Subject: painting arm for our booth catalogue

We build spray booths and sell them from a catalogue to small finishing shops. Many of them can no longer find a sprayer, so we want to offer a six-axis spray painting robot arm that stands in the booth. We expect to sell about 300 a year.

The arm must carry a 6 kg gun set at a reach of 1,500 mm. The set's centre of mass lies up to 50 mm in front of the tool face and 50 mm off its axis. The arm must bear an emergency stop at three times its load. We need 300° of swing at the base, 120°/s at base and shoulder, and 200°/s at each wrist axis. Strokes should repeat within 0.5 mm, over two shifts a day.

Overspray settles on everything, and the arm gets wiped down, so we ask for IP54. Most customers spray water-based paint. Some will ask about solvent paint, so tell us plainly whether the arm is certified for an explosive atmosphere.

Our floor plate has eight M12 anchors, at (±170, ±130) and (±130, ±170) mm from its centre. Nothing fixed to the plate may stand more than 350 mm from that centre, loose plugs apart. Our crane allows 210 kg for the arm. Guns bolt to an ISO 9409-1-40-4-M6 face. Our cabinet supplies 220 V three-phase, 24 V and filtered air, and every line must plug in at the foot.

The arm should cost no more than €9,500 to build, without the cabinet. We are machine builders with two fitters for this line, and €80,000 for all the tooling. The fitters must be able to renew the gear grease with the arm on its anchors.

# The design

## What six kilograms cost at full stretch

The worst case is the arm straight out and level. I estimate the links at 29 kg (upper arm), 16 kg (elbow), 7 kg (forearm) and 3 kg (wrist), reducers and motors included. The shoulder, J2, then holds 9.81 × (29×0.32 + 16×0.66 + 7×1.10 + 3×1.35 + 6×1.48) = 397 N m. An emergency stop triples that.

J1 stands upright and carries no weight in torque, only inertia: about 55 kg m² at full stretch, and some 9 more for the motor's rotor, seen through the gears. Its rated 490 N m gives 7.7 rad/s², so it reaches full speed in 0.3 s.

| Axis | Needed at rest / at 3 g, N m | Drive, rated / peak, N m | Motor, total ratio | Speed |
|---|---|---|---|---|
| J1 | inertia only | 490 / 1,225 | 1.5 kW, 102.6 | 148°/s |
| J2 | 397 / 1,190 | 600 / 1,500 | 1.5 kW, 121 | 148°/s |
| J3 | 104 / 311 | 155 / 460 | 750 W, 81 | 223°/s |
| J4 | 11 / 32 | 34 / 74 | 200 W, 77.8 | 250°/s |
| J5 | 11 / 32 | 17 / 51 | 100 W, 80 | 270°/s |
| J6 | 3 / 9 | 5.4 / 18 | 100 W, 50 | 337°/s |

Every motor has a spring brake. J2's holds 10 × 121 = 1,210 N m at the joint, three times the resting load.

## Keeping the mechanism out of the paint

Paint builds up on open links and springs, so I want plain closed housings. That decides most of the layout.

| Choice | Alternative | Why the alternative loses |
|---|---|---|
| J3 motor on the elbow | Motor at the shoulder, with a parallel link | The 3 kg motor at 645 mm costs J2 only 19 N m; the link adds exposed joints |
| No balancer | Spring beside the shoulder | J2 is rated at 600 N m against 397 |
| J1 motor beside its axis, with gears of 26 and 82 teeth | Motor on the axis | It would block the way of the cables |
| J5 and J6 motors in fork and wrist | Motors in the elbow, with nested shafts | Two 0.68 kg motors cost J3 only 8 N m; the shafts would need bevel gears in the wrist |
| Iron upper arm | Aluminium | Even a weightless casting would save J2 only some 63 N m |

The links are 645 mm from J2 to J3, and 660 mm along the forearm with a 160 mm offset. With the shoulder 170 mm in front of J1, the wrist centre reaches 170 + 645 + 679 = 1,494 mm. The tool face stands 110 mm beyond it.

## Joints that carry their own load

J1 to J3 use cycloidal reducers with main bearings built in, so the castings need only flat seats and pilots. J4 to J6 use strain wave units, which are short and light. J4's crossed roller bearing carries the whole forearm: 9.81 × (6×0.68 + 3×0.53 + 7×0.33) = 78 N m at rest and 235 at 3 g, against a rating of 258. That leaves 9% in hand.

J5's wrist runs between its reducer and a ball bearing in the other cheek. The pivot there has 0.3 mm of play in the wrist and centres itself before its screws are tightened, so the two bearings don't fight.

J1's gear teeth are each thinned by 0.08 mm. Their play at the tool is 0.16 / 61.5 / 32.54 × 1,604 = 0.13 mm. The reducers' own play comes on top, so whether the arm can do without second encoders on its outputs is to be tested.

Polyurethane buffers stop J1, J2, J3 and J5 just past their ranges. J2's peak torque puts 1,500 / 0.121 = 12.4 kN on its Ø18 pin.

## Thirteen lines through a turning base

Twelve motor cables and an earth lead rise through a Ø38 bore in J1 and fill a third of it. J1 turns ±165°, and the free length is 0.48 m, so the cables twist by 344° a metre; I buy torsion cable for 360°. That leaves only 4%, and J5's 115° in 0.33 m leave only 3%, so both bundles need an endurance test at full twist. Four cables end at the turret's two motors. Two conduit loops on the far side carry the other nine lines past J2 and J3. Five of them run on through J4 and the forearm, and J6's lines enter the wrist through the hollow pivot.

The cabinet's lines plug in at a panel on the back of the foot: one power connector, one encoder connector and two air fittings. Filtered air enters there, passes through the housings and leaves by a 1 kPa valve on the wrist, so leaks blow outward. The second air line goes to a pressure switch in the cabinet.

## Shapes that €80,000 of tooling can make

At 300 a year, sand patterns suit hollow housings. Dies for eleven different castings would not fit the tooling money. Welded housings would need long seams and still the same machining. The patterns ask for about 1° of draft and 3 mm of stock on machined faces.

| Pieces | Material | Process |
|---|---|---|
| Base, turret, upper arm | Cast iron | Sand cast, milled |
| Hood, J2 and J3 covers, elbow and lid, fork, side covers, wrist body | Aluminium A356 | Sand cast, milled |
| Connector box | Steel DC01 | Laser, folded, welded |
| Connector panel, floor and belt covers | Steel S235 | Laser |
| Hub covers, wrist cover, J4 and J5 motor plates | Aluminium 6061 | Laser |
| Forearm tube, J4 collar, output flange and pulley, J5 pivot, J6 motor plate | Aluminium 6061 | Turned, drilled; pulley teeth milled |
| Tool flange, J1 cable tube | Steel C45 | Turned, drilled |
| J4 cable tube | Acetal | Turned |
| J1 pinion and centre gear | 16MnCr5 | Hobbed, hardened, ground |
| Stop pins | 42CrMo4 | Turned, blackened |
| Flat gaskets | Nitrile rubber | Laser |
| Zero mark block | Aluminium 6061 | Sawn, drilled |
| Encoder board | FR4 | Etched, placed |

The load-bearing castings are iron up to the upper arm and aluminium from the elbow on, where a kilogram has the longest lever on J2. One pattern serves both side covers. Motors, reducers, bearings, seals, connectors and the smaller belt pulleys are bought.

Thirteen flat gaskets, 1 mm thick, are squeezed to 0.8 mm; the two under the connectors are bought. The hood closes on as-cast faces, so it gets a 6 mm sponge strip squeezed to 4.4 mm instead.

## Two fitters and a crane

1. Bolt the J1 reducer under the turret, lower both onto the base, and bolt the carrier from below.
2. Fit the J1 motor, the J2 drive and the upper arm.
3. Build the elbow on the bench and bolt it to the upper arm. Screw the forearm tube to it, then the fork with the wrist, also built on the bench.
4. Draw in the harness from the foot, plugs first. Draw the fork off its tube to tighten its cable gland, then refit it.
5. Set each axis to zero with a gauge pin, run the arm in, and close the covers.

Two M10 threads on the elbow take the eye bolts that lift the finished arm. Grease nipples for J1 and J2 lie under the hood, which comes off with two screws; J3's is outside. All three drains are outside.

## Check against the brief

| Target | Verdict |
|---|---|
| 6 kg, 3 g stop | The drives' peak torques suffice. J2's brake holds 1,210 N m against 1,190, which is to be tested. The brakes of J3 and J5 hold 259 and 26 N m against 311 and 32, so they may slip in such a stop. They still hold over twice the resting 104 and 11 N m, so both joints come to rest, only later; how far they run on is to be measured before release. Brakes that slip miss the target: J3's motor needs a brake of more than 311 / 81 = 3.84 N m instead of 3.2, and J5's more than 32 / 80 = 0.4 instead of 0.32. J4's bearing at 235 of 258 N m is to be tested, and the main bearings of the other axes need the supplier's tilt ratings. The strength of castings and bolts at 3 g is still to be worked out |
| Reach 1,500 mm | 1,604 mm at the tool face: met. To the wrist centre it is 1,494 mm, 6 mm short; if you measure reach there, which I have yet to ask, the forearm tube must grow by 7 mm |
| Swing 300° | Met: 330° |
| 120 and 200°/s | Met: 148°/s at base and shoulder, at least 250°/s at the wrist |
| Repeat within 0.5 mm | To be tested |
| Two shifts | Life to be tested |
| IP54 | To be tested |
| Explosive atmosphere | Missed: not certified. The motors are ordinary ones, and purging alone is no certificate. This arm may therefore be sold only for booths that spray water-based paint; solvent paint needs an arm that is certified as a whole |
| Anchors, tool face, supply | Met: eight Ø14 holes at your anchor positions; four M6 on a 40 mm circle; 220 V motors and 24 V brakes, plugged in at the foot. The cabinet must hold the six servo drives, which also feed the encoders |
| 350 mm round the centre | Met: about 304 mm, at the power connector |
| 210 kg | Met: specified at 171 kg; with 53 kg for the base and 75 kg for the turret, my estimates add up to 183 kg, so the first arm must be weighed |
| Grease on the anchors | Met for J1 to J3; missed for J4 to J6, which the model shows without grease ports. Before release each of these reducers must get an inlet and an outlet for grease that the fitters can reach on the standing arm, which may make the units dearer. To be worked out with the supplier: how the grease passes the wave generator from one port to the other, and where the ports come out. J4's case sits inside the collar and the elbow's nose, J5's behind the belt and the near side cover; only J6's lies bare |
| €9,500 and €80,000 | Not costed. Served by iron castings, laser-cut covers, shared motor sizes and one pattern for both side covers. Suppliers' prices for parts and patterns must be added up before any order |
| Two fitters, 300 a year | Not shown: the hours per arm must be timed on the first build |

These weak spots remain:

- J4 and J6 have no hard stops; the controller limits them. An overrun of J4 would wring its cables, so it still needs a stop or a safety-rated limit.
- A blow at full speed bends a stop pin, which is then renewed. Whether the bent pin and its seat still stop the arm, at some 60 kN, must be calculated and tried before the first sale.
- The two conduit loops stand in the overspray.
- Each cable runs unbroken from foot to motor, so changing one means drawing it through the arm.
- The nut of the fork's cable gland can only be tightened with the fork drawn off its tube.

design.py (build123d, millimetres) builds the pieces and their assembly, and ends with product, the parts list, where each made piece names the folder of its shop programs. Its other words: bodies: what moves as one, the first standing still; joins: how the copies of a body hold; joints: a tree, each at 0 in the pose drawn; couples: gears, screws, belts and cables; cables: drawn only; order: each copy with the way it comes from, and how far; show: about six seconds of the product at work; stands: false if it is held, hung or bolted down; mounted: what a wall, door or bench holds; yearly: how many are made in a year; spec: the ratings, loads, sizes and flows of such a product; drives: what moves each axis; tools: tool points with their payload. Part 1 of 6:

FILE: design.py
"""Six-axis spray painting arm: 1,500 reach, 6 kg at the flange, all drives covered."""
import functools
import math
from typing import NamedTuple

from build123d import *


# ---------------------------------------------------------------- axes and pose
SHOULDER_X, SHOULDER_Z = -170, 420  # J2 from the foot of J1
UPPER_ARM = 645  # J2 to J3
ELBOW_OFFSET = 160  # J3 to J4
FOREARM = 660  # J3 to the wrist centre, along J4
WRIST_REACH = 110  # wrist centre to the tool face
LEAN, DIP, PITCH = 19.5, 25, 40  # upper arm back from upright, forearm below level, J5 down
DRAFT, STOCK, BLEND = 1, 3, 4  # on cast walls; on cast faces that are machined; in cast corners
COVER_WALL = 4.5
FIT, LEAD_IN, REBATE_LEAD = 0.02, 0.5, 0.3  # off a spigot and on a bearing's journal; chamfer of seats, and of those under an O-ring
H8 = 0.06  # play in the large milled seats of reducers and motors
EDGE_BREAK = 0.4  # chamfer of milled outer edges
GASKET_T, GASKET_GAP, GASKET_EDGE, GASKET_BAND = 1, 0.8, 0.5, 5.5  # flat rubber: free, squeezed 20%, set back from the seam, least width
STRIP_T, STRIP_W, STRIP_GAP, HOOD_LIP = 6, 6, 4.4, 4  # sponge in a rebate behind the hood's lip: squeezed 27%, it bridges 1.5 of casting tolerance


# ---------------------------------------------------------------- bought drives
class Servo(NamedTuple):
    """AC servo motor with brake and encoder. z = 0 is the flange's face, the shaft points to +z, the plugs to +x."""
    frame: float
    corner: float  # diameter over the flange's corners
    flange: float
    flat: float  # half width of the body's flats
    pilot: float
    pilot_h: float
    pcd: float
    screw: int
    screws: int
    shaft: float
    shaft_l: float
    key: tuple  # DIN 6885 width, length, depth in the shaft, depth in the hub
    lengths: tuple  # to the back of stator, brake and encoder
    cap: float
    plugs: tuple  # height, width and length of the power plug and of the encoder's
    end_tap: tuple  # thread and depth in the shaft's end
    hand: int = 1  # the side on which the power plug stands


SERVO_130 = Servo(130, 160, 12, 35, 110, 6, 145, 8, 4, 22, 55, (6, 32, 3.5, 2.8), (112, 148, 178), 80, ((18, 24, 26), (12, 16, 18)), (6, 16))
SERVO_80 = Servo(80, 104, 8, 23, 70, 3, 90, 6, 4, 19, 35, (6, 25, 3.5, 2.8), (80, 112, 138), 62, ((14, 16, 20), (12, 14, 16)), (6, 16))
SERVO_60 = Servo(60, 80, 7, 17, 50, 3, 70, 5, 4, 14, 30, (5, 20, 3, 2.3), (52, 84, 108), 50, ((10, 12, 16), (10, 10, 14)), (5, 12))
SERVO_40 = Servo(40, 54, 5, 11, 30, 2.5, 46, 4, 2, 8, 25, (3, 10, 1.8, 1.4), (52, 80, 100), 38, ((6, 8, 10), (6, 8, 10)), (3, 8), -1)


class Cycloid(NamedTuple):
    """Cycloidal reducer with its own main bearings. z = 0 is the case's seat, the output looks to +z."""
    od: float
    flange: float
    pilot: float
    rear: float
    out_z: float
    pcd: float
    bolts: int
    bolt: int
    out_d: float
    out_pcd: float
    out_bolts: int
    out_bolt: int
    bore: float


J1_UNIT = Cycloid(222, 20, 182, 18, 50, 204, 8, 10, 150, 125, 9, 10, 48)
J2_UNIT = Cycloid(183, 16, 151, 26.5, 43, 168, 16, 8, 128, 100, 12, 10, 39)
J3_UNIT = Cycloid(133, 12, 113, 22, 40, 123, 16, 5, 94, 72, 9, 8, 35)
O_RING, GROOVE, PILOT_RING = 2, 2.8, 1.5  # cord and width of its groove; cord under the motors' flanges
J4_OD, J4_FLANGE, J4_PCD, J4_BODY, J4_DEPTH, J4_OUT_Z, J4_OUT_D, J4_OUT_PCD = 110, 7, 102, 85, 30.5, 19, 74, 62  # hollow strain wave unit 25
J4_BORE, J4_SHAFT, J4_IN_Z, J4_IN_D, J4_IN_PCD, J4_FRONT = 29, 35, -36.5, 42, 35.5, 15.5
J5_OD, J5_FLANGE, J5_PCD, J5_BODY, J5_OUT_Z, J5_OUT_D, J5_OUT_PCD = 86, 7, 78, 70, 20, 50, 38  # flat strain wave unit 20
J6_OD, J6_FLANGE, J6_PCD, J6_NOSE, J6_PILOT, J6_OUT_Z, J6_OUT_D, J6_OUT_PCD = 73, 7, 65, 56, 38, 32, 31, 17  # strain wave unit 14
J6_FRONT, J6_NOSE_PCD, J6_NOTCH = 29.5, 50, (6.5, 3)  # the screws of its output bearing lie in notches round the nose
J1_RATIO, J2_RATIO, J3_RATIO, J4_RATIO, J5_RATIO, J6_RATIO = 32.54, 121, 81, 50, 80, 50
GEAR_BEARING, PIVOT_BEARING, TUBE_SEAL = (60, 78, 10), (50, 65, 7), (45, 62, 8)
BELT_PITCH, BELT_LAND, BELT_BACK, GROOVE_W, GROOVE_DEPTH = 3, 0.38, 0.8, 1.984, 1.28  # HTD 3M
J4_TEETH, J4_MOTOR_TEETH, J4_BELT_W, J4_CENTRES, J4_HUB = 56, 36, 9, 50.1, 7
J5_TEETH, J5_BELT_W, J5_CENTRES = 24, 6, 141
# The stops of J1 to J3: a polyurethane sleeve on a pin that is let into the casting. J2's peak torque puts 12.4 kN and 265 MPa on it;
# a blow at full speed and load bends it, at some 60 kN, and it is renewed.
BUFFER_D, BUFFER_L, STOP_PIN, STOP_SUNK, STOP_LIP = 32, 24, 18, 28, (20, 2)
STOP_SCREW, STOP_SCREW_L, STOP_SCREW_Z = 6, 60, 19
GLAND_M, GLAND_BORE, GLAND_THREAD, GLAND_TOP, GLAND_NUT = 32, 24, 11, 35, (36, 5)
CONDUIT_D, CONDUIT_SUNK = 28.5, 14  # corrugated, nominal width 23
SMALL_PLUG, LARGE_PLUG, PLUG_L = (8, 1), (16, 1.5), 8  # DIN 906 thread and pitch; length
TAG_L, TAG_BARREL, EARTH_BAR, EARTH_WAYS, EARTH_PITCH = 15, 5, (96, 12, 9), 11, 6.5
AIR_FITTING, AIR_VALVE, AIR_THREAD = 5, (8, 1), 4.5  # threads of the purge air's fittings and of its outlet valve; their length


class Clip(NamedTuple):
    """Rubber-lined cable clamp, DIN 3016."""
    d: float
    width: float
    band: float
    liner: float
    screw: int
    reach: float  # from the bundle to the screw

    @property
    def height(self):
        return self.d / 2 + self.band + self.liner


class Dowel(NamedTuple):
    """A plain dowel to ISO 2338, m6, or a diamond pin."""
    d: float
    length: float
    sunk: float  # in the piece into which it is pressed


BASE_CLIP, TURRET_CLIP, ARM_CLIP = Clip(30, 15, 1, 1.8, 6, 25), Clip(18, 15, 1, 1.8, 6, 19), Clip(20, 15, 1, 1.8, 6, 20)
LARGE_DOWEL, SMALL_DOWEL, STOP_DOWEL = Dowel(6, 16, 9), Dowel(4, 8, 5), Dowel(8, 22, 9)
DIAMOND_LAND, DIAMOND_ANGLE = 1, 30  # a dowel beside a pilot only clocks: its head bears on two lands, and leaves room toward the axis
ZERO_PIN, WRIST_ZERO_PIN = 6, 4  # the fitter's gauge pins, which set each axis to its zero

# ---------------------------------------------------------------- base
FOOT, FOOT_CORNER, FOOT_T = 198, 134, 13  # half width, start of the cut corner, thickness
ANCHOR_FAR, ANCHOR_NEAR, ANCHOR_D = 170, 130, 14  # for M12 anchors
JACK_PCD, JACK_ANGLES, FOOT_DOWEL = 358, (30, 150, 188, 210, 330), (-50, -174)  # the thread beside the rib takes the booth's earth strap
FLOOR_RECESS, FLOOR_LEDGE, FLOOR_PCD, FLOOR_T = (318, 7), (290, 18), 304, 3.04  # the cover under the foot: diameter and height of its recess and ledge
DRUM_R, DRUM_TOP, DRUM_WALL = 170, 207, 11
RIB_X, RIB_W, RIB_TOP, RIB_DRAFT, RIB_SCREW_Z = -178, 32, 200, 0.8, 180
PAD_HALF, PAD_TOP, PAD_STEP_X = 77, 200, 162
PAD_X, PAD_SEAT_HALF, PAD_LAND = 188, 70, (169, 163)  # the part inside the box; x and z from which its sides are milled
DECK_LOW, DECK_TOP, DECK_BOSS_D, CARRIER_Z, SPIGOT = 68, 82, 170, 88, 3
DECK_RIBS, DECK_RIB_T, DECK_RIB_H = 6, 10, 30
STOP_RIB_X, STOP_RIB_W, J1_STOP_R = 124, 26, 135
WINDOW_D, WINDOW_Z, CLIP_BOSS_D, BASE_CLIP_SPOT, BASE_CLIP_X = 44, 42, 16, (47, 100), 207  # cable way into the box, and the clamp there
SUMP, DRAIN_ANGLE, DRAIN_R, DRAIN_Z, DRAIN_BOSS_D = (98, 2), 60, 45, 70, 25  # J1's grease leaves under the carrier and out through the far wall
WEEP_ANGLE, WEEP_D, FIXTURE_PCD = 110, 7, 244  # water leaves the well; holes that hold the casting on the mill
EARTH_BAR_Z, BOX_EARTH_AT, PANEL_EARTH_AT = 150, (240, 170), (8, -24)
BOX_T, BOX_FRONT, BOX_BACK, BOX_LOW, BOX_PLAY = 1.9, 164, 278, 17.5, 0.4
BOX_SCREW_X, BOX_SCREW_Z, BOX_SLOT = 176, 176, 8
BOX_LIP, BOX_NOTCH, BOX_LIP_SCREW = (67, 50), (26, 26), (42, 42)  # the floor's edge is turned up and screwed to the pad: half width and height
BOX_OPENING = (104, 150)
PANEL, PANEL_T, PANEL_SCREWS = (134, 176), 3.04, (120, 163)
SOCKETS, AIR_SPOTS = [(-29, -42), (37, -42)], [(-25, 42), (25, 42)]  # power and encoders, with 25 between their plugs' nuts; purge air in, and back to the pressure switch
BOARD, BOARD_T, BOARD_RISE, BOARD_SCREWS, BOARD_STANDOFF = (100, 56), 1.6, 42, (92, 48), 10
HEADER_PITCH, HEADER_ROW, RIBBON_AT, CELL_PLUGS = 15.6, 11, (-20, -15), [(18, -22), (33, -22)]  # on the board
CLINCH_HOLE, CLINCH_NUT, STUD_L = 5.4, (7.9, 2, 0.9), 12  # M4 nuts and M5 earth studs in the sheet
CELL, CELL_HOLDER, CELL_FLOOR, CELL_SCREWS, CELL_DROP = (14.3, 50.3), (58, 17, 13), 1.5, 68, 3  # IEC size AA
MARK_BLOCK, MARK_BLOCK_X = (26, 24, 20), 199


class Socket(NamedTuple):
    """Box mount receptacle."""
    square: float
    flange: float
    screws: float  # side of their square
    screw_hole: float
    hole: float  # in the panel
    shell: float
    back: float


POWER_SOCKET, ENCODER_SOCKET = Socket(51, 3.2, 39.7, 3.7, 41, 44, 16), Socket(31, 2, 24.6, 3.2, 23, 25.4, 12)  # MIL-DTL-5015 shell 28; MIL-DTL-26482 shell 16


# ---------------------------------------------------------------- J1 drive
MODULE, PINION_TEETH, GEAR_TEETH, SHIFT, BACKLASH = 1.5, 26, 82, 0.4, 0.08
J1_MOTOR_X, J1_MOTOR_Z = MODULE * (PINION_TEETH + GEAR_TEETH) / 2, 227
J1_SEAT_Z = CARRIER_Z + J1_UNIT.out_z
GEAR_Z, GEAR_W, GEAR_PCD, GEAR_PILOT, GEAR_SHOULDER = 172, 18, 90, 60, 65
PINION_W, PINION_L, PINION_HUB, PINION_POCKET = 20, 48.5, 35, 46
GUIDE_BORE, GUIDE_FLANGE, GUIDE_PCD, GUIDE_TOP, GUIDE_SUNK, GUIDE_RING = 38, (66, 6), 56, 220, 2, (42, 8)

# ---------------------------------------------------------------- turret and hood
DISC_R, DISC_LOW, DISC_TOP = 179, 209, 225
NECK_R, NECK_WALL = 158, 10
NEAR_Y, FAR_Y, DRUM_PROUD = -100, 85, 2  # side faces of the turret; the drum's ends stand out of them
J2_SEAM, JOINT_FACE = NEAR_Y - DRUM_PROUD, FAR_Y + DRUM_PROUD
SHOULDER_R = 102
LOBE, LOBE_R = (55, -102), 45  # cable pocket of the J2 cover, from the J2 axis
TOWER_X, ROOF_Z, ROOF_HALF, EAVE_DROP = -55, 477, 66, 28
HOOD_R, HOOD_GAP, HOOD_KNEE_X, HOOD_SLOPE = 162.5, 2.2, -43, 20.5
HOOD_LOW = DISC_TOP + HOOD_GAP
HOOD_BEVEL = ((158, 380), (134, 416))  # radius and height of the rear bevel's edges
HOOD_SKIRT, HOSE_SCREW_AT, HOSE_BOSS = (HOOD_R + 0.5, DISC_TOP - 30), (-7, 370), (14, 9)  # foot of the rear wall's slope; degrees and height of the screw for a hose clip, and its boss
CHEEK_OUT, CHEEK_IN, CHEEK_TOP, CHEEK_END = 12, 14, 323, 70
CHEEK_CURVE = ((TOWER_X - 2, 256), (-32, 284), (-16, 310), (6, CHEEK_TOP - 1))
GROOVE_X, GROOVE_R, GROOVE_IN, HOOD_SCREW_IN, LEDGE_T, LEDGE_D = 40, 10, 4, 7.5, 10, 24
HOOD_SPOT_FACE = (12.5, 1.5)  # under the heads of its screws
GROOVES, HOOD_SPOTS = [((GROOVE_X, NEAR_Y + by), (GROOVE_X, FAR_Y - by)) for by in (GROOVE_IN, HOOD_SCREW_IN)]
POST, POST_R, POST_WEB = (42, -146), 14, 18
DISC_BOSSES, DISC_BOSS_D, DISC_BOSS_H = [(x, way * y) for x, y in ((4, 132), (-80, 111), (87, 115)) for way in (-1, 1)], 21, 4
LUG_W, LUG_LONG, SHOULDER_LUG_R = 42, 34, 113  # zero marks
RIM_LUG, RIM_LUG_TOP, J1_ZERO_R = (15, 24), 230, 173.5  # that of J1, on the disc's rim
J2_COVER_RIM, J2_COVER_END, J2_COVER_BEVEL = -146, -190, 26
J2_SCALLOPS, J2_SCALLOP_PCD, J2_SCALLOP_R, J2_SCALLOP_FLOOR = (62, 180, 258), 184, 8, -115
LOBE_SCALLOP = 260  # under the cable pocket
HUB_R, GEAR_ROOM_R, GEAR_ROOM_TOP, J1_STOP_Z = 116, 87, 196, 202
J2_MOTOR_Y, OUTPUT_Y, J2_STOP, STOP_BOSS_Y = -2, 93, (121, 296), 36
STOP_BOSS_D, J1_STOP_BOSS_Z, TURRET_CLIP_SPOT, TURRET_CLIP_Z = 40, 253, (-44, -28), 249
J2_SEAT_Y, J3_SEAT_Y = OUTPUT_Y - J2_UNIT.out_z, OUTPUT_Y - J3_UNIT.out_z
TURRET_GLAND, J1_NIPPLE, J2_NIPPLE_Y, GREASE_POCKET_R = (-6, 270), (-25, -55), 7, 59
J2_WEB, J3_WEB = (10.5, 16.5, 42, 76), (22, 27, 36, 50)  # between motor and reducer: from, to, bore, circle of its grease holes

# ---------------------------------------------------------------- upper arm, z from J2 toward J3
ARM_FACE, ARM_INNER, ARM_PARTING, ARM_OUTER, ARM_BEVEL, ARM_WALL = 89, 106, 123, 168, 14, 6
ARM_ROWS = ((0, 99), (130, 90), (260, 80), (400, 74), (520, 74), (UPPER_ARM, 78))  # z, half width
ARM_FLOOR, ARM_CAP_Y, ARM_SUMP = 113, 170, (34, 105)  # inside of the hubs, seat of their covers, hollow from which the grease leaves
HUB_COVER_T, HUB_COVER_RIM, ARM_DRAIN_Y, ARM_EARTH_AT = 4.76, 7, 101, (-24, -16)
ARM_CLIP_Y, ARM_CLIP_Z = 122, 28


class Hub(NamedTuple):
    z: float
    r: float
    lug_r: float
    zero_r: float  # of the pin hole in the zero mark
    stop_lug: float  # degrees
    drain: float  # degrees
    opening: float
    cover: float
    unit: Cycloid


LOWER_HUB = Hub(0, 102, 118, 107, 27, 285, 126, 156, J2_UNIT)
UPPER_HUB = Hub(UPPER_ARM, 81, 98, 88, 330, 20, 94, 122, J3_UNIT)
HUBS = (LOWER_HUB, UPPER_HUB)

# ---------------------------------------------------------------- elbow, x from J3 backward along the forearm
ELBOW_R, NECK_HALF, ELBOW_WALL, J3_SEAM, GUSSET_X = 83, 47, 7, -49, -97
BOX_HALF, BOX_BEVEL, BOX_NOSE, BOX_TAIL, NOSE_WALL, TAIL_WALL = 65, 10, -133, 108, 14, 10
NOSE_R, NOSE_ANGLE = 64, 32
TOP_BARS, TOP_BAR, TOP_HOLES = (-78, 43), (18, 58, 12), (-52, 22)
EYE_THREAD, EYE_BOSS = (10, 19.5), (24, 19)  # DIN 580 M10; the boss under it, from the top of the box
TOP_RIB, TOP_RIB_X = (24, 3), -87
J3_COVER_R, J3_COVER_END, J3_COVER_BEVEL = 81, -137, 11
J3_SCALLOP_PCD, J3_SCALLOP_R, J3_SCALLOP_FLOOR = 146, 7, -98
J3_ROOM_R, J3_RING_R, J3_MOTOR_Y, J3_STOP, J3_NIPPLE, J3_POCKET_R = 64, 76, 12, (100, 70), (19, -30), 39
J3_MOTOR_SEAT = 5  # depth of the bore for the motor's pilot, which runs out in the grease pocket
LID_HALF, LID_T, LID_DOME_R, LID_DOME_H, LID_SCREWS = 55, 5, 53, 17, 98
ELBOW_OPENING, OPENING_CUT, ELBOW_GLAND_X = 49, 9, 66
COLLAR_D, COLLAR_L = 134, 25
COLLAR_RECESS, J4_SEAT, J4_BELT_Z, J4_ZERO_Z = 120, 4, -61, 20.5  # z forward from the elbow's nose
J4_LEDGE, J4_PLATE_X, J4_PLATE_T, J4_PAD_D = (-66, -58, 29), -55, 6.35, 18  # the J4 motor's plate lies on pads of two ribs: from, to, inner edge
J4_PAD_Y, J4_PAD_DROPS, J4_TRAVEL, J4_EARS, ELBOW_EARTH_RISE = 38, (3, 35), 3, (16, 14), 24  # below and above the J4 axis
BELT_WINDOW, BELT_WINDOW_AT, BELT_COVER, BELT_COVER_SCREWS, BELT_COVER_T = (36, 56), (-85, 148), (58, 78), (46, 66), 3.04  # on the far side
OUT_FLANGE_BACK, OUT_FLANGE_RECESS, OUT_FLANGE_PILOT, OUT_FLANGE_SPIGOT, J4_GUIDE, BARB = 16, 92, 2.5, (80, 5), (27, 23, -69), 0.3

# ---------------------------------------------------------------- forearm and wrist, x from the wrist centre backward
TUBE_D, TUBE_FLANGE_D, TUBE_FLANGE_T, TUBE_PCD, TUBE_SCREWS, TUBE_START = 90, 118, 9, 104, 12, 27
TUBE_BORE, TUBE_SPIGOT = 78, (86, 4)
FORK_L, FORK_HALF, FORK_H, FORK_R, FORK_ROOT_R = 220, 59, 49, 57, 58.5
TUBE_L = FOREARM + BOX_NOSE - TUBE_START - FORK_L
FORK_SIDE_END, FORK_BLEND = 204, (130, 190)
SLOT_HALF, SLOT_END, CHEEK_GAP, CHEEK_GAP_R = 29, 112, 42, 82
BAY_X, BAY_HALF, BAY_H, BAY_WINDOW = (118, 200), 38, 42, (190, 23)  # room of the J5 motor
POCKET_R, POCKET_HALF, POCKET_END, POCKET_CORNER = 45, 35, 188, 8  # behind the side covers
J5_SEAT_Y, J5_MOTOR_Y, J5_BELT_Y, J5_PLATE, J5_PLATE_SCREWS = -51, -46, -65, (46, 68, 4.76), (24, 57)
FAR_FLOOR_Y, FORK_EARTH_AT, PIVOT_BORE, PIVOT_LIP, FLOAT = 53, (91, 20), 24, (54, 2), 1
ROOT_WALL, GROMMET, GROMMET_SUNK = 8, (13, 6), 6  # carries the gland of the wrist's cables; bore and length of their grommet, sunk in the pivot to leave them room to bend
J5_STOP, J5_BUFFER, J5_ZERO_R, J6_ZERO_R = (69, 9), (16, 12), 50.5, 42
PIVOT_PLAY = 0.3  # the pivot centres itself in its bearing before its screws are tightened
SIDE_T, BULGE_H, BULGE_R, BULGE_HALF, BULGE_SLOPE, BULGE_END = 4, 13, 41, 31, 11, (162, 198)
SIDE_SCREWS = ((-50.5, 0), (93, 41), (93, -41), (196, 41), (196, -41))
BARREL_R, BARREL_HALF = 56, 40
BLOCK_X, BLOCK_HALF, BLOCK_H = -62, 38, 47
TAIL_X, TAIL_HALF = 61.5, 26.5
TAIL_COVER_T, TAIL_SCREWS, AIR_VALVE_Z, WRIST_EARTH_AT, WRIST_EARTH_X = 4.76, (41, 81), -28, (-9, -32), 44  # the cover over the J6 plugs
WRIST_ROOM_R, WRIST_ROOM_HALF, J6_PLATE_SPIGOT, J6_PLATE_T = 49, 22, (57, 14), 3
FLANGE_D, FLANGE_PCD, FLANGE_RECESS, FLANGE_PIN = 50, 40, (25, 10), 6  # ISO 9409-1-40-4-M6; 6 of the recess stay free over the screws' heads


# ---------------------------------------------------------------- helpers
UP = (Align.CENTER, Align.CENTER, Align.MIN)
DOWN = (Align.CENTER, Align.CENTER, Align.MAX)
CUT, COMMON = Mode.SUBTRACT, Mode.INTERSECT
THREAD_PITCH = {3: 0.5, 4: 0.7, 5: 0.8, 6: 1, 8: 1.25, 10: 1.5, 12: 1.75, 32: 1.5}  # ISO 261
CLEAR = {3: 3.4, 4: 4.5, 5: 5.5, 6: 6.6, 8: 9, 10: 11}  # ISO 273
HEAD = {3: 5.5, 4: 7, 5: 8.5, 6: 10, 8: 13, 10: 16}  # ISO 4762


def slope(degrees):
    return math.tan(math.radians(degrees))


def polar(r, degrees, about=(0, 0)):
    return about[0] + r * math.cos(math.radians(degrees)), about[1] + r * math.sin(math.radians(degrees))


def ring(pcd, count, start=0, about=(0, 0)):
    return [polar(pcd / 2, start + 360 * k / count, about) for k in range(count)]


def corners(w, h, about=(0, 0)):
    return [(about[0] + a * w / 2, about[1] + b * h / 2) for a, b in ((1, 1), (-1, 1), (-1, -1), (1, -1))]


def on_x(x, y=0, z=0, way=1):
    """The plane across X; its own x is Y."""
    return Plane((x, y, z), (0, 1, 0), (way, 0, 0))


def on_y(y, x=0, z=0, way=-1):
    """The plane across Y; its own x is X."""
    return Plane((x, y, z), (1, 0, 0), (0, way, 0))


def on_z(z, x=0, y=0, way=1):
    return Plane((x, y, z), (1, 0, 0), (0, 0, way))


def on_drum(degrees, z):
    """The upright plane on the outside of the base's drum, clear of its draft for a hole at this height."""
    return Plane(Rot(0, 0, degrees) * on_x(DRUM_R - (z - 10 - FOOT_T) * slope(DRAFT), 0, z).location)


def on_hood(degrees, z):
    """The plane that touches the hood's rear wall."""
    (low_r, low_z), (eave_r, eave_z) = HOOD_SKIRT, HOOD_BEVEL[0]
    lean = (low_r - eave_r) / (eave_z - low_z)
    return Plane(Rot(0, 0, degrees) * Plane((low_r - (z - low_z) * lean, 0, z), (0, 1, 0), (1, 0, lean)).location)


def block(x0, x1, y0, y1, z0, z1, mode=Mode.ADD):
    with Locations(((x0 + x1) / 2, (y0 + y1) / 2, (z0 + z1) / 2)):
        Box(abs(x1 - x0), abs(y1 - y0), abs(z1 - z0), mode=mode)


def boss(face, d, height, draft=0, mode=Mode.ADD):
    """A round that stands on the plane."""
    with Locations(face):
        if draft:
            Cone(d / 2, d / 2 - height * slope(draft), height, align=UP, mode=mode)
        else:
            Cylinder(d / 2, height, align=UP, mode=mode)


def seat(face, d, depth, lead=LEAD_IN):
    """A machined bore below the plane, with its lead-in."""
    with Locations(face):
        Cylinder(d / 2, depth, align=DOWN, mode=CUT)
        if lead:
            Cone(d / 2 - lead, d / 2 + lead, 2 * lead, align=DOWN, mode=CUT)


def outline(points, radius=0):
    """A closed polygon as a sketch."""
    area = sum(a[0] * b[1] - a[1] * b[0] for a, b in zip(points, [*points[1:], points[0]]))
    with BuildSketch() as sketch:
        Polygon(*(points if area > 0 else points[::-1]), align=None)
        if radius:
            fillet(sketch.vertices(), radius)
    return sketch.sketch


def turned(profile, face=Plane.XY, mode=Mode.ADD):
    """Revolves (diameter, height) points about the plane's normal."""
    revolve(face * (Plane.XZ * outline([(d / 2, z) for d, z in profile])), Axis(face.origin, face.z_dir), mode=mode)


def octagon(half_w, half_h, bevel, about=(0, 0)):
    quarter = [(half_w, half_h - bevel), (half_w - bevel, half_h)]
    half = quarter + [(-u, v) for u, v in quarter[::-1]]
    return outline([(about[0] + u, about[1] + v) for u, v in half + [(-u, -v) for u, v in half]])


def inset(sketch, by):
    if not by:
        return sketch
    with BuildSketch() as smaller:
        add(sketch)
        offset(amount=-by, kind=Kind.INTERSECTION)
    return smaller.sketch


class Holes(NamedTuple):
    """A pattern of like holes. face looks out of the metal; kind is drill, tap or ream; sunk is a counterbore's diameter and depth."""
    face: Plane
    spots: list
    d: float
    depth: float
    kind: str = "drill"
    sunk: tuple = None
    through: bool = False
    fine: float = None  # pitch, where it isn't the usual one
    run_out: float = 1  # drilled beyond the reamer
    mouth: float = 0  # diameter of a 90 degree countersink

    @property
    def pitch(self):
        return self.fine or THREAD_PITCH[self.d]

    @property
    def core(self):
        return round(self.d - self.pitch + 0.01, 1)

    @property
    def drilled(self):
        return self.depth if self.through or self.kind == "drill" else self.depth + (2.5 * self.pitch if self.kind == "tap" else self.run_out)

    def places(self, lift=0):
        return [self.face.location * Pos(u, v, lift) for u, v in self.spots]

    def heads(self):
        """Where the heads of the screws bear."""
        return self.places(-self.sunk[1] if self.sunk else 0)

    def threads(self):
        return [{"male": False, "d": self.d, "pitch": self.pitch, "from": [round(v, 3) for v in a.position], "to": [round(v, 3) for v in b.position]}
                for a, b in zip(self.places(), self.places(-self.depth))]


def tapped(face, spots, m, depth, through=False):
    return Holes(face, spots, m, depth, "tap", None, through)


def port(face, spots, plug, depth, through=True):
    """Threads for taper plugs."""
    return Holes(face, spots, plug[0], depth, "tap", None, through, plug[1])


def clearance(face, spots, m, depth, sunk=0):
    return Holes(face, spots, CLEAR[m], depth, "drill", (math.ceil(HEAD[m] + 0.9), sunk) if sunk else None, True)


def countersunk(holes):
    """Holes that stay open to the hand have their mouths broken."""
    return holes._replace(mouth=holes.d + 2 * EDGE_BREAK)


def far_mouths(holes, wall):
    """The like countersinks where the holes come out."""
    back = Plane(holes.face.offset(-wall).origin, holes.face.x_dir, -holes.face.z_dir)
    return Holes(back, from_far(holes.spots), holes.core if holes.kind == "tap" else holes.d, 2, mouth=holes.mouth)


def drill(*patterns):
    for holes in patterns:
        with Locations(*holes.places()):
            Cylinder(holes.d / 2, holes.depth, align=DOWN, mode=CUT)
            if holes.mouth:
                Cone(holes.mouth / 2 - 1.5, holes.mouth / 2, 1.5, align=DOWN, mode=CUT)
            if holes.drilled > holes.depth:
                Cylinder(holes.core / 2 if holes.kind == "tap" else holes.d / 2 - 0.1, holes.drilled, align=DOWN, mode=CUT)
        if holes.sunk:
            with Locations(*holes.places(-holes.sunk[1])):
                Cylinder(holes.sunk[0] / 2, holes.sunk[1] + 2, align=UP, mode=CUT)


def same(a, b):
    return abs(a - b) < 0.01


def blend(builder, radius, *tests):
    """Fillets the edges that lie wholly where one of the tests holds."""
    fillet([e for e in builder.edges() if any(all(test(e @ t) for t in (0, 0.5, 1)) for test in tests)], radius)


def face_off(face, w, h, depth=STOCK + 1):
    """Takes the stock off above the plane."""
    with Locations(face):
        Box(w, h, depth, align=UP, mode=CUT)


def rim_of(shape, plane):
    """The outline of the face that lies in the plane, round its origin."""
    return next(face.outer_wire() for face in shape.faces().filter_by(plane) if Face(face.outer_wire()).is_inside(plane.origin, 0.01))


def break_edges(builder, *planes):
    chamfer([edge for plane in planes for edge in rim_of(builder, plane).edges()], EDGE_BREAK)


def hexagon(face, across, height, mode=Mode.ADD):
    with BuildSketch() as sketch:
        RegularPolygon(across / 2, 6, major_radius=False)
    extrude(face * sketch.sketch, height, mode=mode)


def slot(length, width, at=(0, 0), degrees=0):
    with BuildSketch() as sketch:
        with Locations(at):
            SlotOverall(length, width, rotation=degrees)
    return sketch.sketch


def rounded(w, h, r, about=(0, 0)):
    return outline(corners(w, h, about), r)


# ---------------------------------------------------------------- hole patterns, each in the frame of its piece
def case_ring(unit):
    return ring(unit.pcd, unit.bolts, 180 / unit.bolts)


def output_ring(unit):
    return ring(unit.out_pcd, unit.out_bolts)


def motor_ring(servo, about=(0, 0)):
    return ring(servo.pcd, servo.screws, 45, about)


def pilot_rebate(servo):
    """Diameter and depth of the O-ring's room round a motor's pilot."""
    return servo.pilot + 2.8 * PILOT_RING, 0.8 * PILOT_RING


def stop_tap(face):
    return tapped(face.offset(-STOP_SUNK), [(0, 0)], STOP_SCREW, STOP_SCREW_L - STOP_SCREW_Z - STOP_SUNK + 2)


def dowel_seat(face, spot, dowel):
    return Holes(face, [spot], dowel.d, dowel.sunk, "ream")


def dowel_socket(face, pressed, dowel):
    """The hole in the piece that goes over a dowel; its plane looks the other way."""
    return Holes(face, from_far(pressed.spots), dowel.d, dowel.length - dowel.sunk + 1, "ream", run_out=0)


def dowel_at(frame, pressed):
    """Where a diamond pin stands in its seat, with its x on the radius."""
    u, v = pressed.spots[0]
    return frame * pressed.places(-pressed.depth)[0] * Rot(0, 0, math.degrees(math.atan2(v, u)))


def output_dowel(unit):
    return dowel_seat(on_z(unit.out_z), polar(unit.out_pcd / 2, 3.5 * 360 / unit.out_bolts), LARGE_DOWEL)


def zero_hole(face, spot, d, depth, through=False):
    return Holes(face, [spot], d, depth, "ream", through=through, run_out=0)


def on_rim(y, z, r, degrees):
    """The plane on the rim of a drum that lies along Y."""
    return Plane(Pos(0, y, z) * Rot(0, 90 - degrees, 0) * Pos(0, 0, r))


def on_shoulder(y, way=-1):
    return on_y(y, SHOULDER_X, SHOULDER_Z, way)


def on_j4(x, way=-1):
    return on_x(x, 0, ELBOW_OFFSET, way)


def from_far(spots):
    """Points of the side view, as they lie on a plane that looks to +Y."""
    return [(x, -z) for x, z in spots]


ANCHOR_HOLES = countersunk(Holes(on_z(0, way=-1), corners(2 * ANCHOR_FAR, 2 * ANCHOR_NEAR) + corners(2 * ANCHOR_NEAR, 2 * ANCHOR_FAR), ANCHOR_D, FOOT_T + 0.5, through=True))
JACK_TAPS = countersunk(tapped(on_z(0, way=-1), [polar(JACK_PCD / 2, a) for a in JACK_ANGLES], 8, FOOT_T + 0.5, True))
FOOT_DOWELS = countersunk(Holes(on_z(0, way=-1), [(FOOT_DOWEL[0], -FOOT_DOWEL[1]), (-FOOT_DOWEL[0], FOOT_DOWEL[1])], 8, FOOT_T + 0.5, "ream", through=True))
FOOT_MOUTHS = [far_mouths(holes, FOOT_T) for holes in (ANCHOR_HOLES, JACK_TAPS, FOOT_DOWELS)]
CARRIER_HOLES = clearance(on_z(DECK_LOW, way=-1), output_ring(J1_UNIT), 10, CARRIER_Z - DECK_LOW, 2)
GUIDE_TAPS = tapped(on_z(DECK_LOW + GUIDE_SUNK, way=-1), ring(GUIDE_PCD, 3, 60), 5, 10)
DRAIN_TAP = port(on_drum(DRAIN_ANGLE, DRAIN_Z), [(0, 0)], LARGE_PLUG, PLUG_L + 3, False)
DRAIN_WAY = Holes(DRAIN_TAP.face, DRAIN_TAP.spots, DRAIN_TAP.core, DRUM_R - DRAIN_R)
SUMP_HOLE = Holes(on_z(CARRIER_Z - SUMP[1]), [polar(DRAIN_R, DRAIN_ANGLE)], WEEP_D, CARRIER_Z - SUMP[1] - DRAIN_Z)
WEEP_HOLE = Holes(on_drum(WEEP_ANGLE, DECK_TOP + WEEP_D - 2), [(0, 0)], WEEP_D, 2 * DRUM_WALL, through=True)
CLIP_TAP = tapped(on_x(BASE_CLIP_X), [BASE_CLIP_SPOT], BASE_CLIP.screw, 12)
FLOOR_TAPS = tapped(on_z(FLOOR_RECESS[1], way=-1), ring(FLOOR_PCD, 12, 15), 5, FLOOR_LEDGE[1] - FLOOR_RECESS[1], True)
FLOOR_HOLES = clearance(on_z(FLOOR_T), FLOOR_TAPS.spots, 5, FLOOR_T)
CARRIER_SOCKET = dowel_socket(on_z(CARRIER_Z), output_dowel(J1_UNIT), LARGE_DOWEL)
BASE_ZERO = zero_hole(on_z(PAD_TOP), (J1_ZERO_R, 0), ZERO_PIN, 8)
FIXTURE_TAPS = port(on_z(DECK_LOW, way=-1), ring(FIXTURE_PCD, 3, -15), SMALL_PLUG, DECK_TOP - DECK_LOW)
EARTH_TAPS = tapped(on_x(PAD_X, 0, EARTH_BAR_Z), [(way * (EARTH_BAR[0] - EARTH_BAR[1]) / 2, 0) for way in (1, -1)], 5, 12.5)
EARTH_BAR_HOLES = clearance(on_z(EARTH_BAR[2]), EARTH_TAPS.spots, 5, EARTH_BAR[2])
LIP_TAPS = tapped(on_x(PAD_X), [(way * BOX_LIP_SCREW[0], BOX_LIP_SCREW[1]) for way in (1, -1)], 5, 11)
RIB_TAP = tapped(on_x(RIB_X + (RIB_SCREW_Z + 1 - FOOT_T) * slope(RIB_DRAFT), way=-1), [(0, -RIB_SCREW_Z)], 5, 10)
PAD_TAPS = [tapped(on_y(way * PAD_SEAT_HALF, BOX_SCREW_X, BOX_SCREW_Z, way), [(0, 0)], 5, 11) for way in (1, -1)]

BOX_HALF_IN, BOX_MIDDLE = PAD_SEAT_HALF + BOX_PLAY, (BOX_LOW + PAD_TOP + BOX_T) / 2
PANEL_SPOTS = [(a * PANEL_SCREWS[0] / 2, b * PANEL_SCREWS[1] / 2) for a in (-1, 0, 1) for b in (-1, 0, 1) if a or b]
MARK_SPOTS = [(6, 6), (6, -6)]
BOX_SIDE_HOLES = [clearance(on_y(way * (BOX_HALF_IN + BOX_T), BOX_SCREW_X, BOX_SCREW_Z, way), [(0, 0)], 5, BOX_T) for way in (1, -1)]
BOX_LIP_HOLES = clearance(on_x(PAD_X + BOX_T), LIP_TAPS.spots, 6, BOX_T)
BOX_ZERO_HOLE = Holes(on_z(PAD_TOP + BOX_T), BASE_ZERO.spots, ZERO_PIN + 3, BOX_T, through=True)
BOX_NUT_HOLES = [Holes(face, spots, CLINCH_HOLE, BOX_T, through=True) for face, spots in ((on_x(BOX_BACK, 0, BOX_MIDDLE), PANEL_SPOTS), (on_z(PAD_TOP + BOX_T, MARK_BLOCK_X), MARK_SPOTS))]
BOX_STUD_HOLE = Holes(on_y(BOX_HALF_IN + BOX_T, *BOX_EARTH_AT, 1), [(0, 0)], 5, BOX_T, through=True)
PANEL_STUD_HOLE = Holes(on_z(PANEL_T), [PANEL_EARTH_AT], 5, PANEL_T, through=True)
MARK_HOLES = clearance(on_z(MARK_BLOCK[2]), MARK_SPOTS, 4, MARK_BLOCK[2], 4.5)
PANEL_HOLES = clearance(on_z(PANEL_T), PANEL_SPOTS, 4, PANEL_T)
SOCKET_TAPS = tapped(on_z(PANEL_T), [spot for at, size in zip(SOCKETS, (POWER_SOCKET, ENCODER_SOCKET)) for spot in corners(size.screws, size.screws, at)], 3, PANEL_T, True)
AIR_TAPS = tapped(on_z(PANEL_T), AIR_SPOTS, AIR_FITTING, PANEL_T, True)
CELL_TAPS = tapped(on_z(PANEL_T), [(way * CELL_SCREWS / 2, -CELL_DROP) for way in (1, -1)], 3, PANEL_T, True)
STANDOFF_HOLES = Holes(on_z(PANEL_T), corners(*BOARD_SCREWS, (0, BOARD_RISE)), 4.2, PANEL_T, through=True)
BOARD_HOLES = Holes(on_z(BOARD_T), corners(*BOARD_SCREWS), 3.2, BOARD_T, through=True)
HEADERS = [((k - 2.5) * HEADER_PITCH, HEADER_ROW) for k in range(6)]
GUIDE_HOLES = clearance(on_z(-GUIDE_FLANGE[1], way=-1), GUIDE_TAPS.spots, 5, GUIDE_FLANGE[1])
GEAR_HOLES = clearance(on_z(GEAR_W), ring(GEAR_PCD, 6), 5, GEAR_W, 5.5)

J1_CASE_TAPS = tapped(on_z(J1_SEAT_Z, way=-1), case_ring(J1_UNIT), 10, 18)
J1_STOP_FACE = on_z(J1_STOP_Z, -J1_STOP_R, 0, -1)
J1_MOTOR_TAPS = tapped(on_z(J1_MOTOR_Z, J1_MOTOR_X), motor_ring(SERVO_130), 8, 15)
J1_NIPPLE_TAP = tapped(on_z(DISC_TOP), [J1_NIPPLE], 6, 8)
TURRET_CLIP_TAP = tapped(on_z(TURRET_CLIP_Z), [TURRET_CLIP_SPOT], TURRET_CLIP.screw, 12)
TURRET_ZEROS = [zero_hole(on_z(RIM_LUG_TOP), (J1_ZERO_R, 0), ZERO_PIN, RIM_LUG_TOP - DISC_LOW, True), zero_hole(on_shoulder(FAR_Y, 1), (-LOWER_HUB.zero_r, 0), ZERO_PIN, 10)]
HOOD_TAPS = tapped(on_z(CHEEK_TOP), HOOD_SPOTS, 6, 13)
POST_TAP = countersunk(tapped(on_z(CHEEK_TOP), [POST], 12, 24))  # for a hose bracket
BOSS_TAPS = countersunk(tapped(on_z(DISC_TOP + DISC_BOSS_H), DISC_BOSSES, 8, DISC_TOP + DISC_BOSS_H - DISC_LOW, True))
J2_CASE_TAPS = tapped(on_shoulder(J2_SEAT_Y, 1), case_ring(J2_UNIT), 8, 16)
J2_STOP_FACE = on_y(JOINT_FACE, *polar(*J2_STOP, (SHOULDER_X, SHOULDER_Z)), 1)
J2_MOTOR_TAPS = tapped(on_shoulder(J2_MOTOR_Y), motor_ring(SERVO_130), 8, 15)
J2_WEB_HOLES = Holes(on_shoulder(J2_WEB[1], 1), ring(J2_WEB[3], 4, 45), 8, J2_WEB[1] - J2_WEB[0], through=True)
J2_COVER_SPOTS = [*[polar(J2_SCALLOP_PCD / 2, a) for a in J2_SCALLOPS], polar(J2_SCALLOP_PCD / 2 - SHOULDER_R + LOBE_R, LOBE_SCALLOP, LOBE)]
J2_COVER_TAPS = tapped(on_shoulder(J2_SEAM), J2_COVER_SPOTS, 6, 15)
J2_NIPPLE_TAP = tapped(on_x(SHOULDER_X + SHOULDER_R, J2_NIPPLE_Y, SHOULDER_Z), [(0, 0)], 6, 8)
TURRET_GLAND_TAP = tapped(on_y(FAR_Y + CHEEK_OUT - 2, *TURRET_GLAND, 1), [(0, 0)], GLAND_M, CHEEK_IN + CHEEK_OUT - 2, True)
HOOD_HOLES = clearance(on_z(CHEEK_TOP + LEDGE_T), HOOD_SPOTS, 6, LEDGE_T)._replace(sunk=HOOD_SPOT_FACE)
HOSE_TAP = tapped(on_hood(*HOSE_SCREW_AT), [(0, 0)], 5, HOSE_BOSS[1], True)
J2_COVER_HOLES = clearance(on_y(J2_SCALLOP_FLOOR), J2_COVER_SPOTS, 6, J2_SEAM - J2_SCALLOP_FLOOR, 1)


def hub_holes(hub):
    """Bolts into the reducer's output, the hole that holds the casting on the mill, and the screws of the cover."""
    return (clearance(on_y(ARM_FLOOR, 0, hub.z, 1), output_ring(hub.unit), hub.unit.out_bolt, ARM_FLOOR - OUTPUT_Y, 2),
            port(on_y(ARM_FLOOR, 0, hub.z, 1), [(0, 0)], SMALL_PLUG, ARM_FLOOR - ARM_SUMP[1]),
            tapped(on_y(ARM_CAP_Y, 0, hub.z, 1), ring(hub.cover - 2 * HUB_COVER_RIM, 6, 30), 5, ARM_CAP_Y - ARM_OUTER + ARM_WALL + 2, True))


def hub_pins(hub):
    """For the dowel of the reducer's output, and for the zero pin."""
    return (dowel_socket(on_y(OUTPUT_Y, 0, hub.z), output_dowel(hub.unit), LARGE_DOWEL),
            zero_hole(on_y(ARM_FACE + 1, 0, hub.z), (-hub.zero_r, 0), ZERO_PIN, ARM_PARTING - ARM_FACE - 1, True))


def sump_reach(hub):
    """The hollow behind the reducer's output runs out toward the drain, inside the O-ring."""
    return face_ring_d(hub.unit) / 2 - 4


def hub_drain(hub):
    """The old grease leaves between two bolts, through the hub's rim: the plug's thread, and the way to it."""
    thread = port(on_rim(ARM_DRAIN_Y, hub.z, hub.r - 0.5, hub.drain), [(0, 0)], SMALL_PLUG, PLUG_L + 2, False)
    return thread, Holes(thread.face, thread.spots, thread.core, hub.r - sump_reach(hub) + 3, through=True)


def hub_cover_holes(hub):
    return clearance(on_z(HUB_COVER_T), hub_holes(hub)[2].spots, 5, HUB_COVER_T)


def socket_holes(size):
    return Holes(on_z(size.flange), corners(size.screws, size.screws), size.screw_hole, size.flange, through=True)


ARM_EARTH_TAP = tapped(on_y(ARM_FLOOR, way=1), from_far([ARM_EARTH_AT]), 5, 11)
ARM_CLIP_TAP = tapped(on_y(ARM_CLIP_Y, way=1), from_far([(ARM_CLIP.reach, ARM_CLIP_Z)]), ARM_CLIP.screw, 12)
ELBOW_TOP = ELBOW_OFFSET + BOX_HALF
J3_CASE_TAPS = tapped(on_y(J3_SEAT_Y, way=1), case_ring(J3_UNIT), 5, 15)
J3_STOP_FACE = on_y(JOINT_FACE, *polar(*J3_STOP), 1)
J3_MOTOR_TAPS = tapped(on_y(J3_MOTOR_Y), motor_ring(SERVO_80), 6, 11.5)
J3_WEB_HOLES = Holes(on_y(J3_WEB[1], way=1), ring(J3_WEB[3], 4, 45), 6.6, J3_WEB[1] - J3_WEB[0], through=True)
J3_COVER_TAPS = tapped(on_y(J3_SEAM), ring(J3_SCALLOP_PCD, 4), 6, 14)
J3_NIPPLE_TAP = tapped(on_rim(J3_NIPPLE[0], 0, ELBOW_R, J3_NIPPLE[1]), [(0, 0)], 6, 8)
ELBOW_ZERO = zero_hole(on_y(FAR_Y, way=1), (-UPPER_HUB.zero_r, 0), ZERO_PIN, 10)
ELBOW_GLAND_TAP = tapped(on_y(BOX_HALF + 2, ELBOW_GLAND_X, ELBOW_OFFSET, 1), [(0, 0)], GLAND_M, ELBOW_WALL + 2, True)
J4_CASE_TAPS = tapped(on_j4(BOX_NOSE), ring(J4_PCD, 12, 15), 4, NOSE_WALL, True)
NOSE_DOWEL = dowel_seat(on_j4(BOX_NOSE), (0, J4_PCD / 2), SMALL_DOWEL)
LID_TAPS = tapped(on_j4(BOX_TAIL, 1), corners(LID_SCREWS, LID_SCREWS), 4, 9)
BAR_TAPS = countersunk(tapped(on_z(ELBOW_TOP + TOP_BAR[2]), [(x, way * 19) for x in TOP_BARS for way in (1, -1)], 6, 11))  # for the paint valves' bracket
EYE_TAPS = countersunk(tapped(BAR_TAPS.face, [(x, 0) for x in TOP_BARS], *EYE_THREAD))  # for two DIN 580 eye bolts: the robot is lifted with its forearm level and its centre of gravity below them
TOP_TAPS = tapped(on_z(ELBOW_TOP), [(TOP_HOLES[0], way * TOP_HOLES[1]) for way in (1, -1)], 5, 36, True)  # their screws push the J4 motor's plate down, to tension the belt
TOP_RELIEFS = countersunk(Holes(TOP_TAPS.face, TOP_TAPS.spots, CLEAR[5], 20))
J4_PLATE_TAPS = tapped(on_j4(J4_PLATE_X, 1), [(way * J4_PAD_Y, -drop) for way in (1, -1) for drop in J4_PAD_DROPS], 4, J4_PLATE_X - J4_LEDGE[0], True)
ELBOW_EARTH_TAP = tapped(J4_PLATE_TAPS.face, [(J4_PAD_Y, ELBOW_EARTH_RISE)], 5, J4_PLATE_TAPS.depth, True)
J4_PADS = J4_PLATE_TAPS.spots + ELBOW_EARTH_TAP.spots
BELT_COVER_TAPS = tapped(on_y(BOX_HALF + 2, *BELT_WINDOW_AT, 1), corners(*BELT_COVER_SCREWS), 4, 9)
BELT_COVER_HOLES = clearance(on_z(BELT_COVER_T), BELT_COVER_TAPS.spots, 4, BELT_COVER_T)
J3_COVER_HOLES = clearance(on_y(J3_SCALLOP_FLOOR), J3_COVER_TAPS.spots, 6, J3_SEAM - J3_SCALLOP_FLOOR, 1)
LID_HOLES = clearance(on_z(LID_T), LID_TAPS.spots, 4, LID_T)
COLLAR_HOLES = clearance(on_z(J4_SEAT), J4_CASE_TAPS.spots, 4, J4_SEAT)
COLLAR_SOCKET = dowel_socket(on_z(0, way=-1), NOSE_DOWEL, SMALL_DOWEL)._replace(through=True)
COLLAR_ZERO = zero_hole(on_x(COLLAR_D / 2, 0, J4_ZERO_Z), (0, 0), WRIST_ZERO_PIN, (COLLAR_D - COLLAR_RECESS) / 2 + 0.1, True)
J4_MOTOR_TAPS = tapped(on_z(J4_PLATE_T), motor_ring(SERVO_60, (0, J4_CENTRES)), 5, J4_PLATE_T, True)
J4_PULLEY_FLOOR = J4_SEAT + J4_IN_Z - 7
J4_PULLEY_HOLES = clearance(on_z(J4_PULLEY_FLOOR, way=-1), ring(J4_IN_PCD, 6), 3, 7)
OUT_FLANGE_FRONT = TUBE_START + OUT_FLANGE_SPIGOT[1]
OUT_FLANGE_HOLES = clearance(on_z(OUT_FLANGE_FRONT), ring(J4_OUT_PCD, 12), 4, OUT_FLANGE_FRONT - J4_SEAT - J4_OUT_Z, 2)
OUT_FLANGE_BACK_DOWEL = dowel_seat(on_z(J4_SEAT + J4_OUT_Z, way=-1), polar(J4_OUT_PCD / 2, -75), SMALL_DOWEL)._replace(run_out=0)  # pressed in here, which spares the reducer's bearing
J4_OUTPUT_SOCKET = dowel_socket(on_z(J4_OUT_Z), OUT_FLANGE_BACK_DOWEL, SMALL_DOWEL)
OUT_FLANGE_DOWEL = dowel_seat(on_z(TUBE_START), (0, TUBE_PCD / 2), SMALL_DOWEL)
OUT_FLANGE_ZERO = zero_hole(on_x(TUBE_FLANGE_D / 2, 0, J4_ZERO_Z), (0, 0), WRIST_ZERO_PIN, 5)
TUBE_SPOTS = ring(TUBE_PCD, TUBE_SCREWS, 180 / TUBE_SCREWS)
OUT_FLANGE_TAPS = tapped(on_z(TUBE_START), TUBE_SPOTS, 5, TUBE_START - OUT_FLANGE_BACK, True)
TUBE_HOLES = [clearance(on_z(TUBE_FLANGE_T), TUBE_SPOTS, 5, TUBE_FLANGE_T), clearance(on_z(TUBE_L - TUBE_FLANGE_T, way=-1), TUBE_SPOTS, 5, TUBE_FLANGE_T)]

FORK_TAPS = tapped(on_x(FORK_L), TUBE_SPOTS, 5, 12.5)
FORK_DOWEL = dowel_seat(on_x(FORK_L), (0, -TUBE_PCD / 2), SMALL_DOWEL)._replace(run_out=0)
TUBE_SOCKETS = [dowel_socket(on_z(0, way=-1), OUT_FLANGE_DOWEL, SMALL_DOWEL), dowel_socket(on_z(TUBE_L), FORK_DOWEL, SMALL_DOWEL)]
FORK_GLAND_TAP = tapped(on_x(FORK_L - TUBE_SPIGOT[1] - 1), [(0, 0)], GLAND_M, ROOT_WALL, True)

SIDE_TAPS = [tapped(on_y(way * FORK_HALF, way=way), SIDE_SCREWS, 4, 9) for way in (1, -1)]
J5_CASE_TAPS = tapped(on_y(J5_SEAT_Y), ring(J5_PCD, 12, 15), 3, -J5_SEAT_Y - CHEEK_GAP, True)
J5_PLATE_TAPS = tapped(on_y(J5_MOTOR_Y), corners(*J5_PLATE_SCREWS, (J5_CENTRES, 0)), 4, -J5_MOTOR_Y - BAY_HALF, True)
FORK_EARTH_TAP = tapped(on_y(FAR_FLOOR_Y, way=1), [FORK_EARTH_AT], 5, 11)
J5_STOP_HOLES = Holes(on_y(J5_SEAT_Y), [polar(J5_STOP[0], way * J5_STOP[1]) for way in (1, -1)], STOP_DOWEL.d, STOP_DOWEL.sunk, "ream", through=True)
FORK_ZERO = zero_hole(on_y(FORK_HALF, way=1), (0, -J5_ZERO_R), WRIST_ZERO_PIN, FORK_HALF - CHEEK_GAP, True)  # under the far cover
J5_MOTOR_TAPS = tapped(on_z(J5_PLATE[2]), motor_ring(SERVO_40), 4, J5_PLATE[2], True)
SIDE_HOLES = clearance(on_z(SIDE_T), SIDE_SCREWS, 4, SIDE_T)
J5_OUTPUT_Y, PIVOT_Y = J5_SEAT_Y + J5_OUT_Z, BARREL_HALF - SPIGOT
J5_OUTPUT_HOLES = clearance(on_y(-WRIST_ROOM_HALF, way=1), ring(J5_OUT_PCD, 6), 5, -WRIST_ROOM_HALF - J5_OUTPUT_Y, 4)
ACCESS_HOLES = Holes(on_y(PIVOT_Y, way=1), J5_OUTPUT_HOLES.spots, J5_OUTPUT_HOLES.sunk[0] + 0.5, PIVOT_Y - WRIST_ROOM_HALF, through=True)
J5_OUTPUT_DOWEL = dowel_seat(on_z(J5_OUT_Z), polar(J5_OUT_PCD / 2, 30), SMALL_DOWEL)
WRIST_SOCKET = dowel_socket(on_y(J5_OUTPUT_Y), J5_OUTPUT_DOWEL, SMALL_DOWEL)
WRIST_ZEROS = [zero_hole(on_y(BARREL_HALF, way=1), FORK_ZERO.spots[0], WRIST_ZERO_PIN, 6), zero_hole(on_x(BLOCK_X, way=-1), (0, -J6_ZERO_R), WRIST_ZERO_PIN, 6)]  # J5; J6, by a gauge on the tool's dowel
WRIST_EARTH_TAP = tapped(on_x(WRIST_EARTH_X), [WRIST_EARTH_AT], 5, 11)
TAIL_TAPS = tapped(on_x(TAIL_X), corners(*TAIL_SCREWS), 3, 8)
TAIL_HOLES = clearance(on_z(TAIL_COVER_T), TAIL_TAPS.spots, 3, TAIL_COVER_T)
AIR_VALVE_TAP = port(on_z(TAIL_COVER_T), [(0, AIR_VALVE_Z)], AIR_VALVE, TAIL_COVER_T)
PIVOT_TAPS = tapped(on_y(PIVOT_Y, way=1), [polar(J5_OUT_PCD / 2, a) for a in (30, 150, 210, 330)], 4, 9)
PIVOT_L = FAR_FLOOR_Y + PIVOT_LIP[1] - PIVOT_Y
PIVOT_HOLES = clearance(on_z(PIVOT_L), PIVOT_TAPS.spots, 4, PIVOT_L, 5.5)
J6_CASE_TAPS = tapped(on_x(BLOCK_X, way=-1), ring(J6_PCD, 8, 22.5), 4, 11.5)
J6_PLATE_HOLES = clearance(on_z(J6_PLATE_T), J6_CASE_TAPS.spots, 4, J6_PLATE_T)
J6_MOTOR_TAPS = tapped(on_z(-J6_PLATE_SPIGOT[1], way=-1), motor_ring(SERVO_40), 4, 8.5)
FLANGE_T = WRIST_REACH + BLOCK_X - J6_PLATE_T - J6_OUT_Z  # from the reducer's output to the tool face
FLANGE_FLOOR = FLANGE_T - FLANGE_RECESS[1]
FLANGE_DOWEL_SPOT, *FLANGE_SPOTS = ring(J6_OUT_PCD, 6, -90)
FLANGE_HOLES = clearance(on_z(FLANGE_FLOOR), FLANGE_SPOTS, 4, FLANGE_FLOOR)
FLANGE_SOCKET = Holes(on_z(FLANGE_FLOOR), [FLANGE_DOWEL_SPOT], SMALL_DOWEL.d, FLANGE_FLOOR, "ream", through=True)
J6_OUTPUT_DOWEL = dowel_seat(on_z(J6_OUT_Z), FLANGE_DOWEL_SPOT, SMALL_DOWEL)
TOOL_TAPS = tapped(on_z(FLANGE_T), ring(FLANGE_PCD, 4, 45), 6, FLANGE_T + 1.5, True)
TOOL_PIN = Holes(on_z(FLANGE_T), [(0, -FLANGE_PCD / 2)], FLANGE_PIN, 7, "ream")


# ---------------------------------------------------------------- castings: the outer body and the cored room, both with their stock, then the machined piece
@functools.cache
def base_body():
    with BuildPart() as base:
        extrude(on_z(-STOCK) * octagon(FOOT + 0.2, FOOT + 0.2, FOOT - FOOT_CORNER), FOOT_T + STOCK, taper=1.5)
        boss(on_z(FOOT_T), 2 * DRUM_R, DRUM_TOP + STOCK - FOOT_T, DRAFT)
        extrude(on_z(FOOT_T - 1) * rounded(40, RIB_W, 5, (RIB_X + 20, 0)), RIB_TOP + 1 - FOOT_T, taper=RIB_DRAFT)
        loft([on_z(z) * rounded(60, 2 * (PAD_HALF - (z - FOOT_T) * slope(DRAFT)), 0, (PAD_STEP_X - 30, 0)) for z in (FOOT_T - 1, PAD_TOP + STOCK)])
        block(PAD_STEP_X - 1, PAD_X, 1 - PAD_SEAT_HALF, PAD_SEAT_HALF - 1, FOOT_T - 1, PAD_TOP + STOCK)
        block(PAD_LAND[0], PAD_X, -PAD_SEAT_HALF - 2.5, PAD_SEAT_HALF + 2.5, PAD_LAND[1], PAD_TOP + STOCK)
        blend(base, BLEND, lambda p: same(math.hypot(p.X, p.Y), DRUM_R) and same(p.Z, FOOT_T))
        blend(base, BLEND - 1, lambda p: same(math.hypot(p.X, p.Y), DRUM_R - (p.Z - FOOT_T) * slope(DRAFT)) and 5 < abs(p.Y) < PAD_HALF)
        boss(on_x(PAD_X, *BASE_CLIP_SPOT), CLIP_BOSS_D + 4, BASE_CLIP_X - PAD_X, 5)
        add(base_well(), mode=CUT)
    return base.part
